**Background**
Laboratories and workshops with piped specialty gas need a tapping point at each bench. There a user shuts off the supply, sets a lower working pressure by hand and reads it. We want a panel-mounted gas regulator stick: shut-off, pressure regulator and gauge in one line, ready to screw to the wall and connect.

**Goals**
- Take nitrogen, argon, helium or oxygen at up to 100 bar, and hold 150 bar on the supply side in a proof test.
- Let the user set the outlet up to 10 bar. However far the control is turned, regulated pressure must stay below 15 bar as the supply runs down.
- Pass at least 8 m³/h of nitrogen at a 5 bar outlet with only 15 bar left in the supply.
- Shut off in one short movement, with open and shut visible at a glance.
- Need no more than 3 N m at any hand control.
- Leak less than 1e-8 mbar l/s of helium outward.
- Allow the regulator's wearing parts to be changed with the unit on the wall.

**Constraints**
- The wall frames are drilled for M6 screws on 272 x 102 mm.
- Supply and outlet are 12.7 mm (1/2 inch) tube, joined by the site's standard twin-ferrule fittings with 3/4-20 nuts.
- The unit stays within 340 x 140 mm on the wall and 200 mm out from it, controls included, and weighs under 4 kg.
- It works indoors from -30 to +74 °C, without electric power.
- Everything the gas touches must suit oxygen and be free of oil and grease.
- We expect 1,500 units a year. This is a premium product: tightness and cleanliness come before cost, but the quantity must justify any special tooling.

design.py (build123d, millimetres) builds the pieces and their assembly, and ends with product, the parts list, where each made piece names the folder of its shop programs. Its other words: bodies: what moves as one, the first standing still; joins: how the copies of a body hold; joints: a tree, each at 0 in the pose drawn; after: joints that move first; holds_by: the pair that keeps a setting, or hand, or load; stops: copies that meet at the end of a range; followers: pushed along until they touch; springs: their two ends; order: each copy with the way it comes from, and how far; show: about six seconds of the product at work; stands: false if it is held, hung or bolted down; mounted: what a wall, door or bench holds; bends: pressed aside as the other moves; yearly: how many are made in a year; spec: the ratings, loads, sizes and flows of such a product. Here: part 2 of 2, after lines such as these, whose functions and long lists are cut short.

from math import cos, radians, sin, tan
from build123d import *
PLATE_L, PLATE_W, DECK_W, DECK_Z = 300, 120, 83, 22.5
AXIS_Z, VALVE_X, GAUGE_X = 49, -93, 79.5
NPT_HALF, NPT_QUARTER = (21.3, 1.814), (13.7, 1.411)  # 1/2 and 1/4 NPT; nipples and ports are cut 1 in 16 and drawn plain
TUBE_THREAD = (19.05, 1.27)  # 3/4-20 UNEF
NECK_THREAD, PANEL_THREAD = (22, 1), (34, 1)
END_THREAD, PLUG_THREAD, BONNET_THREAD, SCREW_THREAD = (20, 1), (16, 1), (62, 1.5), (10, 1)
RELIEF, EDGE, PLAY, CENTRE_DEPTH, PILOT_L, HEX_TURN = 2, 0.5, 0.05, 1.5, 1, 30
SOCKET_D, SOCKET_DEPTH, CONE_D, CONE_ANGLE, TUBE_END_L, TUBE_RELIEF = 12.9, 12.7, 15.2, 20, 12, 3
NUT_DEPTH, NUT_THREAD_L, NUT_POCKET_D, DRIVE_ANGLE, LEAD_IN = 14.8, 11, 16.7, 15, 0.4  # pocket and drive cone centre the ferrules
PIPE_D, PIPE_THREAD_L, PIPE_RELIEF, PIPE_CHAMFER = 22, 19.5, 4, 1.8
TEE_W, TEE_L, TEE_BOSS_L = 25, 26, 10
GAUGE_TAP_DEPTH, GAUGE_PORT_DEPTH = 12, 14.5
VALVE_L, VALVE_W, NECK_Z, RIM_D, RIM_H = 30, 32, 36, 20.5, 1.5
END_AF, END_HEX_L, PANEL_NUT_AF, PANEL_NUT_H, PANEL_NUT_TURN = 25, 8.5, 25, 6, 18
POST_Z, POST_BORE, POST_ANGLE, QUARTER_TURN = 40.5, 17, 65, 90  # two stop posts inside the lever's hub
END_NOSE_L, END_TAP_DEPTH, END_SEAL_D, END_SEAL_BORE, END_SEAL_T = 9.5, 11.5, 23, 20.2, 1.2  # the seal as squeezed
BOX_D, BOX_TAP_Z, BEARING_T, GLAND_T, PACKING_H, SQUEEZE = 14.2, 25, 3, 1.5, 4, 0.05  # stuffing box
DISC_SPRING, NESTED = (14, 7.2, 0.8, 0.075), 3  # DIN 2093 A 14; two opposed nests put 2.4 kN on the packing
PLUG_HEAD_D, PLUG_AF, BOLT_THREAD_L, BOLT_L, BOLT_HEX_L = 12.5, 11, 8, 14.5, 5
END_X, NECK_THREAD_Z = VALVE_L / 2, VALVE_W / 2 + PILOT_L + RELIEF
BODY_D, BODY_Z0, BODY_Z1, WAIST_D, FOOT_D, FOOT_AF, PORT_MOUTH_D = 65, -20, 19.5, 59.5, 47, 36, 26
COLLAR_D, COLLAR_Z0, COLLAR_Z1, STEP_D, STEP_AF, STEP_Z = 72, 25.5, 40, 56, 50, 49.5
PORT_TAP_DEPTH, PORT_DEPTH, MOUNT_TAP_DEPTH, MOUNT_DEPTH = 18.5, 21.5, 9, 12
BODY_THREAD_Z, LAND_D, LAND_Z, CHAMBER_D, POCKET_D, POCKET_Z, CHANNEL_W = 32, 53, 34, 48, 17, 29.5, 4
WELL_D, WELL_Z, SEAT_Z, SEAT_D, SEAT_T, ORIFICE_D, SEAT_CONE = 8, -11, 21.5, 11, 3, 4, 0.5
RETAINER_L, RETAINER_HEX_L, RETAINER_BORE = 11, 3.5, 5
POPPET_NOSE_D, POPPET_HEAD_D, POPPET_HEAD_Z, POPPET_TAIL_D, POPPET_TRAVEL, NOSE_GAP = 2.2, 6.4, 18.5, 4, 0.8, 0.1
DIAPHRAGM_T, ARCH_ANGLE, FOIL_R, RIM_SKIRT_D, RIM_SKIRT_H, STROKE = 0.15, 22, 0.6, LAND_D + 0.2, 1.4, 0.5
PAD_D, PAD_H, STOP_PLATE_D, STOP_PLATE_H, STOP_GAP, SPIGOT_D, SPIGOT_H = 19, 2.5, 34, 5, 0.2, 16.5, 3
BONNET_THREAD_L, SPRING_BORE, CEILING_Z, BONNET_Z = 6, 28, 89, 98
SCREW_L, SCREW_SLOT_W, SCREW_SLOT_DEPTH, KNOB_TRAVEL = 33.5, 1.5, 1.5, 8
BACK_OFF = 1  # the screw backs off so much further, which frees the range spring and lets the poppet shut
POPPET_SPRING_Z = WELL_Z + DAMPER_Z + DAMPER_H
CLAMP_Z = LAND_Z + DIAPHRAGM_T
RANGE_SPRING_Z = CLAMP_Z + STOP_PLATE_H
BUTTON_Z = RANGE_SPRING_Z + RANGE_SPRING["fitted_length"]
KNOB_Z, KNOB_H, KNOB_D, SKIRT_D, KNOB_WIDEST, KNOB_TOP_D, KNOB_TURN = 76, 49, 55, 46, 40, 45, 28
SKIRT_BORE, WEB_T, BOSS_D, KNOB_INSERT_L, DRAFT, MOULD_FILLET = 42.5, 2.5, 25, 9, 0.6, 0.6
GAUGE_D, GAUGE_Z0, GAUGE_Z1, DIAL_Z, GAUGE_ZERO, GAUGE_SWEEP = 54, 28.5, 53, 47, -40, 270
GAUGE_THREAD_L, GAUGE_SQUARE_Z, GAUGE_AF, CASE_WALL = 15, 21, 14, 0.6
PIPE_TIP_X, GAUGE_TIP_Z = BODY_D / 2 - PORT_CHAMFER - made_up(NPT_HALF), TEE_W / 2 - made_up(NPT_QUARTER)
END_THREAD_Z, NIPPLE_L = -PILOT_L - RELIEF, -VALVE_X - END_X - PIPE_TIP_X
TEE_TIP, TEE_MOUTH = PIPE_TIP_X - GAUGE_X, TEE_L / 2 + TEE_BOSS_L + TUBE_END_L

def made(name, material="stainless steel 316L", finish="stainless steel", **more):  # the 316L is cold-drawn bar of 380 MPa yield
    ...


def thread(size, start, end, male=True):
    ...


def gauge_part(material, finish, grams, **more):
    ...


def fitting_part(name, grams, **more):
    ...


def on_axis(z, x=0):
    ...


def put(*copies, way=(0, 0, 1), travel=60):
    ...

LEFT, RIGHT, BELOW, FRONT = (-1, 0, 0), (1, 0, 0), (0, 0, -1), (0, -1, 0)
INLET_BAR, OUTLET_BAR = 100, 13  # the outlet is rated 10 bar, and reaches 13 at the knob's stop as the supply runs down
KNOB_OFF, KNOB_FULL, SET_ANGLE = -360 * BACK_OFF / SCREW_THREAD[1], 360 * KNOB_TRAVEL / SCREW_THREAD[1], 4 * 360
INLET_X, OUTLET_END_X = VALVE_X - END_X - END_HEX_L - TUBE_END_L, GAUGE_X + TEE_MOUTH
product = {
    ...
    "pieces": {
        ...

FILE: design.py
        **made("Valve body", threads=[thread(NECK_THREAD, NECK_THREAD_Z, NECK_Z - RIM_H), thread(PLUG_THREAD, NECK_Z, BOX_TAP_Z, False),
                                      *[thread(END_THREAD, (s * VALVE_L / 2, 0, 0), (s * (VALVE_L / 2 - END_TAP_DEPTH), 0, 0), False) for s in (1, -1)]]),
        **made("Inlet connector", threads=[thread(END_THREAD, -END_NOSE_L, END_THREAD_Z), thread(TUBE_THREAD, END_HEX_L + TUBE_RELIEF, END_HEX_L + TUBE_END_L)]),
        **made("Outlet nipple", threads=[thread(END_THREAD, -END_NOSE_L, END_THREAD_Z), thread(NPT_HALF, NIPPLE_L - PIPE_THREAD_L, NIPPLE_L)]),
        **made("Ball"), **made("Stem"), **made("Gland"),
        **made("Ball seat", "PTFE", "white plastic"),
        **made("End seal", "PTFE", "white plastic", set=True),
        **made("Packing", "PTFE", "white plastic"),
        **made("Stem bearing", "PEEK", "beige plastic"),
        **made("Packing bolt", threads=[thread(PLUG_THREAD, 0, BOLT_THREAD_L)]),
        **made("Panel nut", threads=[thread(NECK_THREAD, 0, PANEL_NUT_H, False)]),
        **made("Lever", "PA6-GF30", "black plastic"),
        **made("Lever insert", "brass C360", "brass"),
        **made("Regulator body", threads=[thread(BONNET_THREAD, COLLAR_Z0, BODY_THREAD_Z), thread(PLUG_THREAD, POCKET_Z, SEAT_Z + RELIEF, False),
                                          *[thread(NPT_HALF, (s * BODY_D / 2, 0, 0), (s * (BODY_D / 2 - PORT_TAP_DEPTH), 0, 0), False) for s in (1, -1)]]),
        **made("Sleeve"), **made("Poppet"), **made("Stop plate"),
        **made("Spring button", "brass C360", "brass"),
        **made("Damper", "PTFE", "white plastic"),
        **made("Poppet spring", "stainless steel 304"),
        **made("Regulator seat", "PCTFE", "white plastic", set=True),
        **made("Seat retainer", threads=[thread(PLUG_THREAD, 0, RETAINER_L - RETAINER_HEX_L)]),
        **made("Diaphragm", "nickel alloy C-22", flexible=True),  # the strip is bought cold-rolled, half hard
        **made("Range spring", "spring steel", "zinc steel"),  # oil-tempered chrome-silicon wire, on the dry side of the diaphragm
        **made("Bonnet", threads=[thread(BONNET_THREAD, COLLAR_Z0, COLLAR_Z0 + BONNET_THREAD_L, False), thread(SCREW_THREAD, CEILING_Z, BONNET_Z, False)]),
        **made("Adjusting screw", threads=[thread(SCREW_THREAD, RELIEF, SCREW_L)]),  # thread and tip are greased against galling, as is the bonnet's thread
        **made("Knob", "ABS", "black plastic"),
        **made("Knob insert", "brass C360", "brass", threads=[thread(SCREW_THREAD, 0, KNOB_INSERT_L, False)]),
        **made("Knob cover", "ABS", "#c8c9cc plastic"),
        **made("Gauge tee", threads=[thread(NPT_HALF, TEE_TIP, TEE_TIP + PIPE_THREAD_L), thread(TUBE_THREAD, TEE_MOUTH - TUBE_END_L + TUBE_RELIEF, TEE_MOUTH),
                                     thread(NPT_QUARTER, (-TEE_W / 2, 0, 0), (GAUGE_TAP_DEPTH - TEE_W / 2, 0, 0), False)]),
        "Front ferrule": fitting_part("front ferrule", 3.4),
        "Back ferrule": fitting_part("back ferrule, case-hardened,", 1.2),
        "Tube nut": fitting_part("nut 3/4-20, its thread silver-plated,", 22, threads=[thread(TUBE_THREAD, 0, NUT_THREAD_L, False)]),
        "Gauge socket": gauge_part("stainless steel 316L", "stainless steel", 28, threads=[thread(NPT_QUARTER, GAUGE_TIP_Z, GAUGE_TIP_Z + GAUGE_THREAD_L)]),
        "Gauge case": gauge_part("stainless steel 304", "stainless steel", 60),
        "Gauge dial": gauge_part("aluminium", "white paint", 2.5),
        "Gauge pointer": gauge_part("aluminium", "black paint", 0.2),
        "Gauge window": gauge_part("PC", "clear", 5),
        "Filter": {"bought": "porous sintered nickel filter disc 12 x 2, 40 micron, cleaned for oxygen", "material": "nickel alloy 200", "finish": "nickel", "grams": 1.2},
        "Disc spring": {"bought": "disc spring DIN 2093 A, 14 x 7.2 x 0.8, 797 N, stainless", "material": "stainless spring steel 301", "finish": "stainless steel", "grams": 0.7},
        "Seat spring": {"bought": "disc spring DIN 2093 C, 16 x 8.2 x 0.4, 154 N, stainless, cleaned for oxygen", "material": "stainless spring steel 301", "finish": "stainless steel", "grams": 0.5},
        "Lock washer": {"bought": "spring lock washer M5, DIN 127 B, 5.1 x 9.2 x 1.2, stainless", "material": "stainless spring steel 301", "finish": "stainless steel", "grams": 0.4},
        "Cap screw": {"bought": "ISO4762 M5x10", "finish": "stainless steel"},
        "Foot screw": {"bought": "ISO4762 M5x8", "finish": "stainless steel"},
        "Washer": {"bought": "ISO7089 M5", "finish": "stainless steel"},
        "Clinch nut": {"bought": "CLINCH M5", "finish": "stainless steel"},  # the hardened kind for stainless sheet
        "Set screw": {"bought": "ISO4026 M6x10", "finish": "stainless steel"},  # fitted with thread lock
        "Lock nut": {"bought": "ISO4035 M10x1", "finish": "stainless steel"},
    },
    "bodies": {
        "frame": ["Base plate-1"],
        "lever": ["Lever-1", "Lever insert-1", "Set screw-1", "Stem-1", "Ball-1"],  # the ball also floats along its slot
        "knob": ["Knob-1", "Knob insert-1", "Lock nut-1", "Knob cover-1", "Adjusting screw-1"],
        "button": ["Spring button-1"],
        "diaphragm": ["Stop plate-1", "Diaphragm-1"],  # only the middle moves: the rim stays clamped and the arch flexes
        "poppet": ["Poppet-1"],
        "pointer": ["Gauge pointer-1"],
    },
    "joins": [["Clinch nut-1", "Base plate-1", "press"], ["Clinch nut-2", "Base plate-1", "press"], ["Filter-1", "Regulator body-1", "press"],
              ["Lever-1", "Lever insert-1", "overmould"], ["Knob-1", "Knob insert-1", "overmould"], ["Knob cover-1", "Knob-1", "snap"],
              ["Gauge window-1", "Gauge case-1", "press"]],  # the gauge's maker pushes it in behind the case's dimples
    "joints": [
        {"name": "shut-off", "type": "hinge", "on": "frame", "moves": "lever", "at": on_axis(0, VALVE_X), "axis": BELOW, "range": [0, QUARTER_TURN], "holds_by": ["Packing-1", "Stem-1"]},
        {"name": "setting", "type": "screw", "on": "frame", "moves": "knob", "at": on_axis(CEILING_Z), "axis": BELOW, "pitch": SCREW_THREAD[1], "range": [KNOB_OFF, KNOB_FULL]},
        {"name": "button", "type": "slide", "on": "frame", "moves": "button", "at": on_axis(BUTTON_Z), "axis": BELOW, "range": [-BACK_OFF, KNOB_TRAVEL]},
        {"name": "diaphragm", "type": "slide", "on": "frame", "moves": "diaphragm", "at": on_axis(CLAMP_Z), "axis": BELOW, "range": [-STOP_GAP, STROKE], "holds_by": "load",
         "after": {"setting": SET_ANGLE}},  # it works at any setting once the range spring is loaded
        {"name": "poppet", "type": "slide", "on": "frame", "moves": "poppet", "at": on_axis(SEAT_Z), "axis": BELOW, "range": [0, POPPET_TRAVEL]},  # the diaphragm uses half of this
        {"name": "pointer", "type": "hinge", "on": "frame", "moves": "pointer", "at": on_axis(DIAL_Z, GAUGE_X), "axis": BELOW, "range": [0, GAUGE_SWEEP], "holds_by": "load"},
    ],
    "stops": [
        {"joint": "shut-off", "at": 0, "between": ["Lever-1", "Valve body-1"]},
        {"joint": "shut-off", "at": QUARTER_TURN, "between": ["Lever-1", "Valve body-1"]},
        {"joint": "setting", "at": KNOB_OFF, "between": ["Adjusting screw-1", "Bonnet-1"]},
        {"joint": "setting", "at": KNOB_FULL, "between": ["Knob insert-1", "Bonnet-1"]},
        {"joint": "diaphragm", "at": -STOP_GAP, "between": ["Stop plate-1", "Bonnet-1"]},
        {"joint": "diaphragm", "at": STROKE, "between": ["Diaphragm-1", "Regulator body-1"]},
        {"joint": "poppet", "at": 0, "between": ["Poppet-1", "Regulator seat-1"]},
        {"joint": "poppet", "at": POPPET_TRAVEL, "between": ["Poppet-1", "Regulator body-1"]},
    ],
    "followers": [{"joint": "button", "between": ["Spring button-1", "Adjusting screw-1"], "toward": -1},
                  {"joint": "poppet", "between": ["Poppet-1", "Diaphragm-1"], "toward": -1}],
    "bends": [["Diaphragm-1", "Regulator body-1"], ["Diaphragm-1", "Bonnet-1"]],
    "springs": [
        {"copy": "Range spring-1", "from": ["diaphragm", on_axis(RANGE_SPRING_Z)], "to": ["button", on_axis(BUTTON_Z)]},
        {"copy": "Poppet spring-1", "from": ["frame", on_axis(POPPET_SPRING_Z)], "to": ["poppet", on_axis(POPPET_HEAD_Z)]},
    ],
    "order": [  # threaded pieces are screwed in along these ways, pipe threads on PTFE tape
        {"put": ["Regulator body-1"]},
        *put("Filter-1", way=LEFT),
        {"group": "poppet", "steps": [{"put": ["Poppet-1"]}, *put("Poppet spring-1", "Damper-1", way=BELOW)]},
        *put("Sleeve-1", "@poppet", "Regulator seat-1", "Seat retainer-1"),
        *put("Diaphragm-1", "Stop plate-1", "Range spring-1", "Spring button-1"),
        {"group": "bonnet", "steps": [{"put": ["Bonnet-1"]}, *put("Adjusting screw-1", way=BELOW, travel=100)]},
        *put("@bonnet", travel=70),
        {"group": "knob", "steps": [{"put": ["Knob insert-1"]}, *put("Knob-1")]},
        *put("@knob", "Lock nut-1", "Knob cover-1"),
        {"group": "valve", "steps": [
            {"put": ["Valve body-1"]},
            *put("End seal-2", "Ball seat-2", "Outlet nipple-1", way=RIGHT),
            *put("Ball-1", "Ball seat-1", "Seat spring-1", "End seal-1", "Inlet connector-1", way=LEFT),
            *put("Stem-1", "Stem bearing-1", "Packing-1", "Gland-1", *[f"Disc spring-{k + 1}" for k in range(2 * NESTED)], "Packing bolt-1")]},
        *put("@valve", way=LEFT),
        *put("Gauge tee-1", way=RIGHT),
        {"put": ["Gauge socket-1", "Gauge case-1", "Gauge dial-1", "Gauge pointer-1", "Gauge window-1"], "from": [0, 0, 1], "travel": 30},
        *put("Valve bracket-1", "Panel nut-1", travel=90),
        {"group": "lever", "steps": [{"put": ["Lever insert-1"]}, *put("Lever-1")]},
        *put("@lever"),
        *put("Set screw-1", way=FRONT),
        {"group": "plate", "steps": [{"put": ["Base plate-1"]}, *put("Clinch nut-1", "Clinch nut-2", way=BELOW)]},
        *put("@plate", "Washer-3", "Washer-4", "Lock washer-3", "Lock washer-4", "Cap screw-1", "Cap screw-2", way=BELOW),
        *put("Washer-1", "Washer-2", "Lock washer-1", "Lock washer-2", "Foot screw-1", "Foot screw-2"),
        *put("Front ferrule-1", "Back ferrule-1", "Tube nut-1", way=LEFT),
        *put("Front ferrule-2", "Back ferrule-2", "Tube nut-2", way=RIGHT),
    ],
    "show": [
        {"move": {"shut-off": QUARTER_TURN}, "seconds": 0.8},
        {"move": {"shut-off": 0}, "seconds": 0.8},
        {"move": {"setting": SET_ANGLE, "diaphragm": STROKE / 2, "pointer": 70}, "seconds": 3},
        {"move": {"diaphragm": 0}, "seconds": 0.4},
        {"move": {"shut-off": QUARTER_TURN}, "seconds": 1},
    ],
    "stands": False,
    "mounted": ["Base plate-1"],
    "spec": {
        "size": [PLATE_L, PLATE_W, AXIS_Z + KNOB_Z + KNOB_H], "grams": 3500, "bar": INLET_BAR, "range_c": [-30, 74], "meets": ["N2", "Ar", "He", "O2"],
        "wetted": ["Inlet connector-1", "Valve body-1", "Ball-1", "Ball seat-1", "Ball seat-2", "Seat spring-1", "End seal-1", "End seal-2", "Stem-1", "Stem bearing-1", "Packing-1",
                   "Outlet nipple-1", "Regulator body-1", "Filter-1", "Sleeve-1", "Damper-1", "Poppet spring-1", "Poppet-1", "Regulator seat-1", "Seat retainer-1",
                   "Diaphragm-1", "Gauge tee-1", "Gauge socket-1", "Front ferrule-1", "Front ferrule-2"],
        "mates": [["Inlet connector-1", "twin-ferrule end for tube 12.7", on_axis(0, INLET_X), LEFT],
                  ["Gauge tee-1", "twin-ferrule end for tube 12.7", on_axis(0, OUTLET_END_X), RIGHT],
                  ["Gauge tee-1", "1/4 NPT", on_axis(TEE_W / 2, GAUGE_X), [0, 0, 1]],
                  ["Regulator body-1", "1/2 NPT", on_axis(0, -BODY_D / 2), LEFT],
                  ["Regulator body-1", "1/2 NPT", on_axis(0, BODY_D / 2), RIGHT],
                  ["Base plate-1", "holes 272 x 102", [0, 0, 0], BELOW]],
        "flows": [{"of": "nitrogen", "bar": INLET_BAR, "in": on_axis(0, INLET_X + 5), "out": on_axis(0, OUTLET_END_X - 5),
                   "open": {"shut-off": 0, "setting": SET_ANGLE, "diaphragm": STROKE}, "shut": {"shut-off": QUARTER_TURN, "setting": SET_ANGLE, "diaphragm": STROKE}}],
        "loads": [{"in": "Valve body-1", "bar": INLET_BAR}, {"in": "Outlet nipple-1", "bar": INLET_BAR}, {"in": "Regulator body-1", "bar": INLET_BAR},
                  {"in": "Gauge tee-1", "bar": OUTLET_BAR}, {"joint": "shut-off", "newton_metres": 3}, {"joint": "setting", "newton_metres": 3}],
    },
}
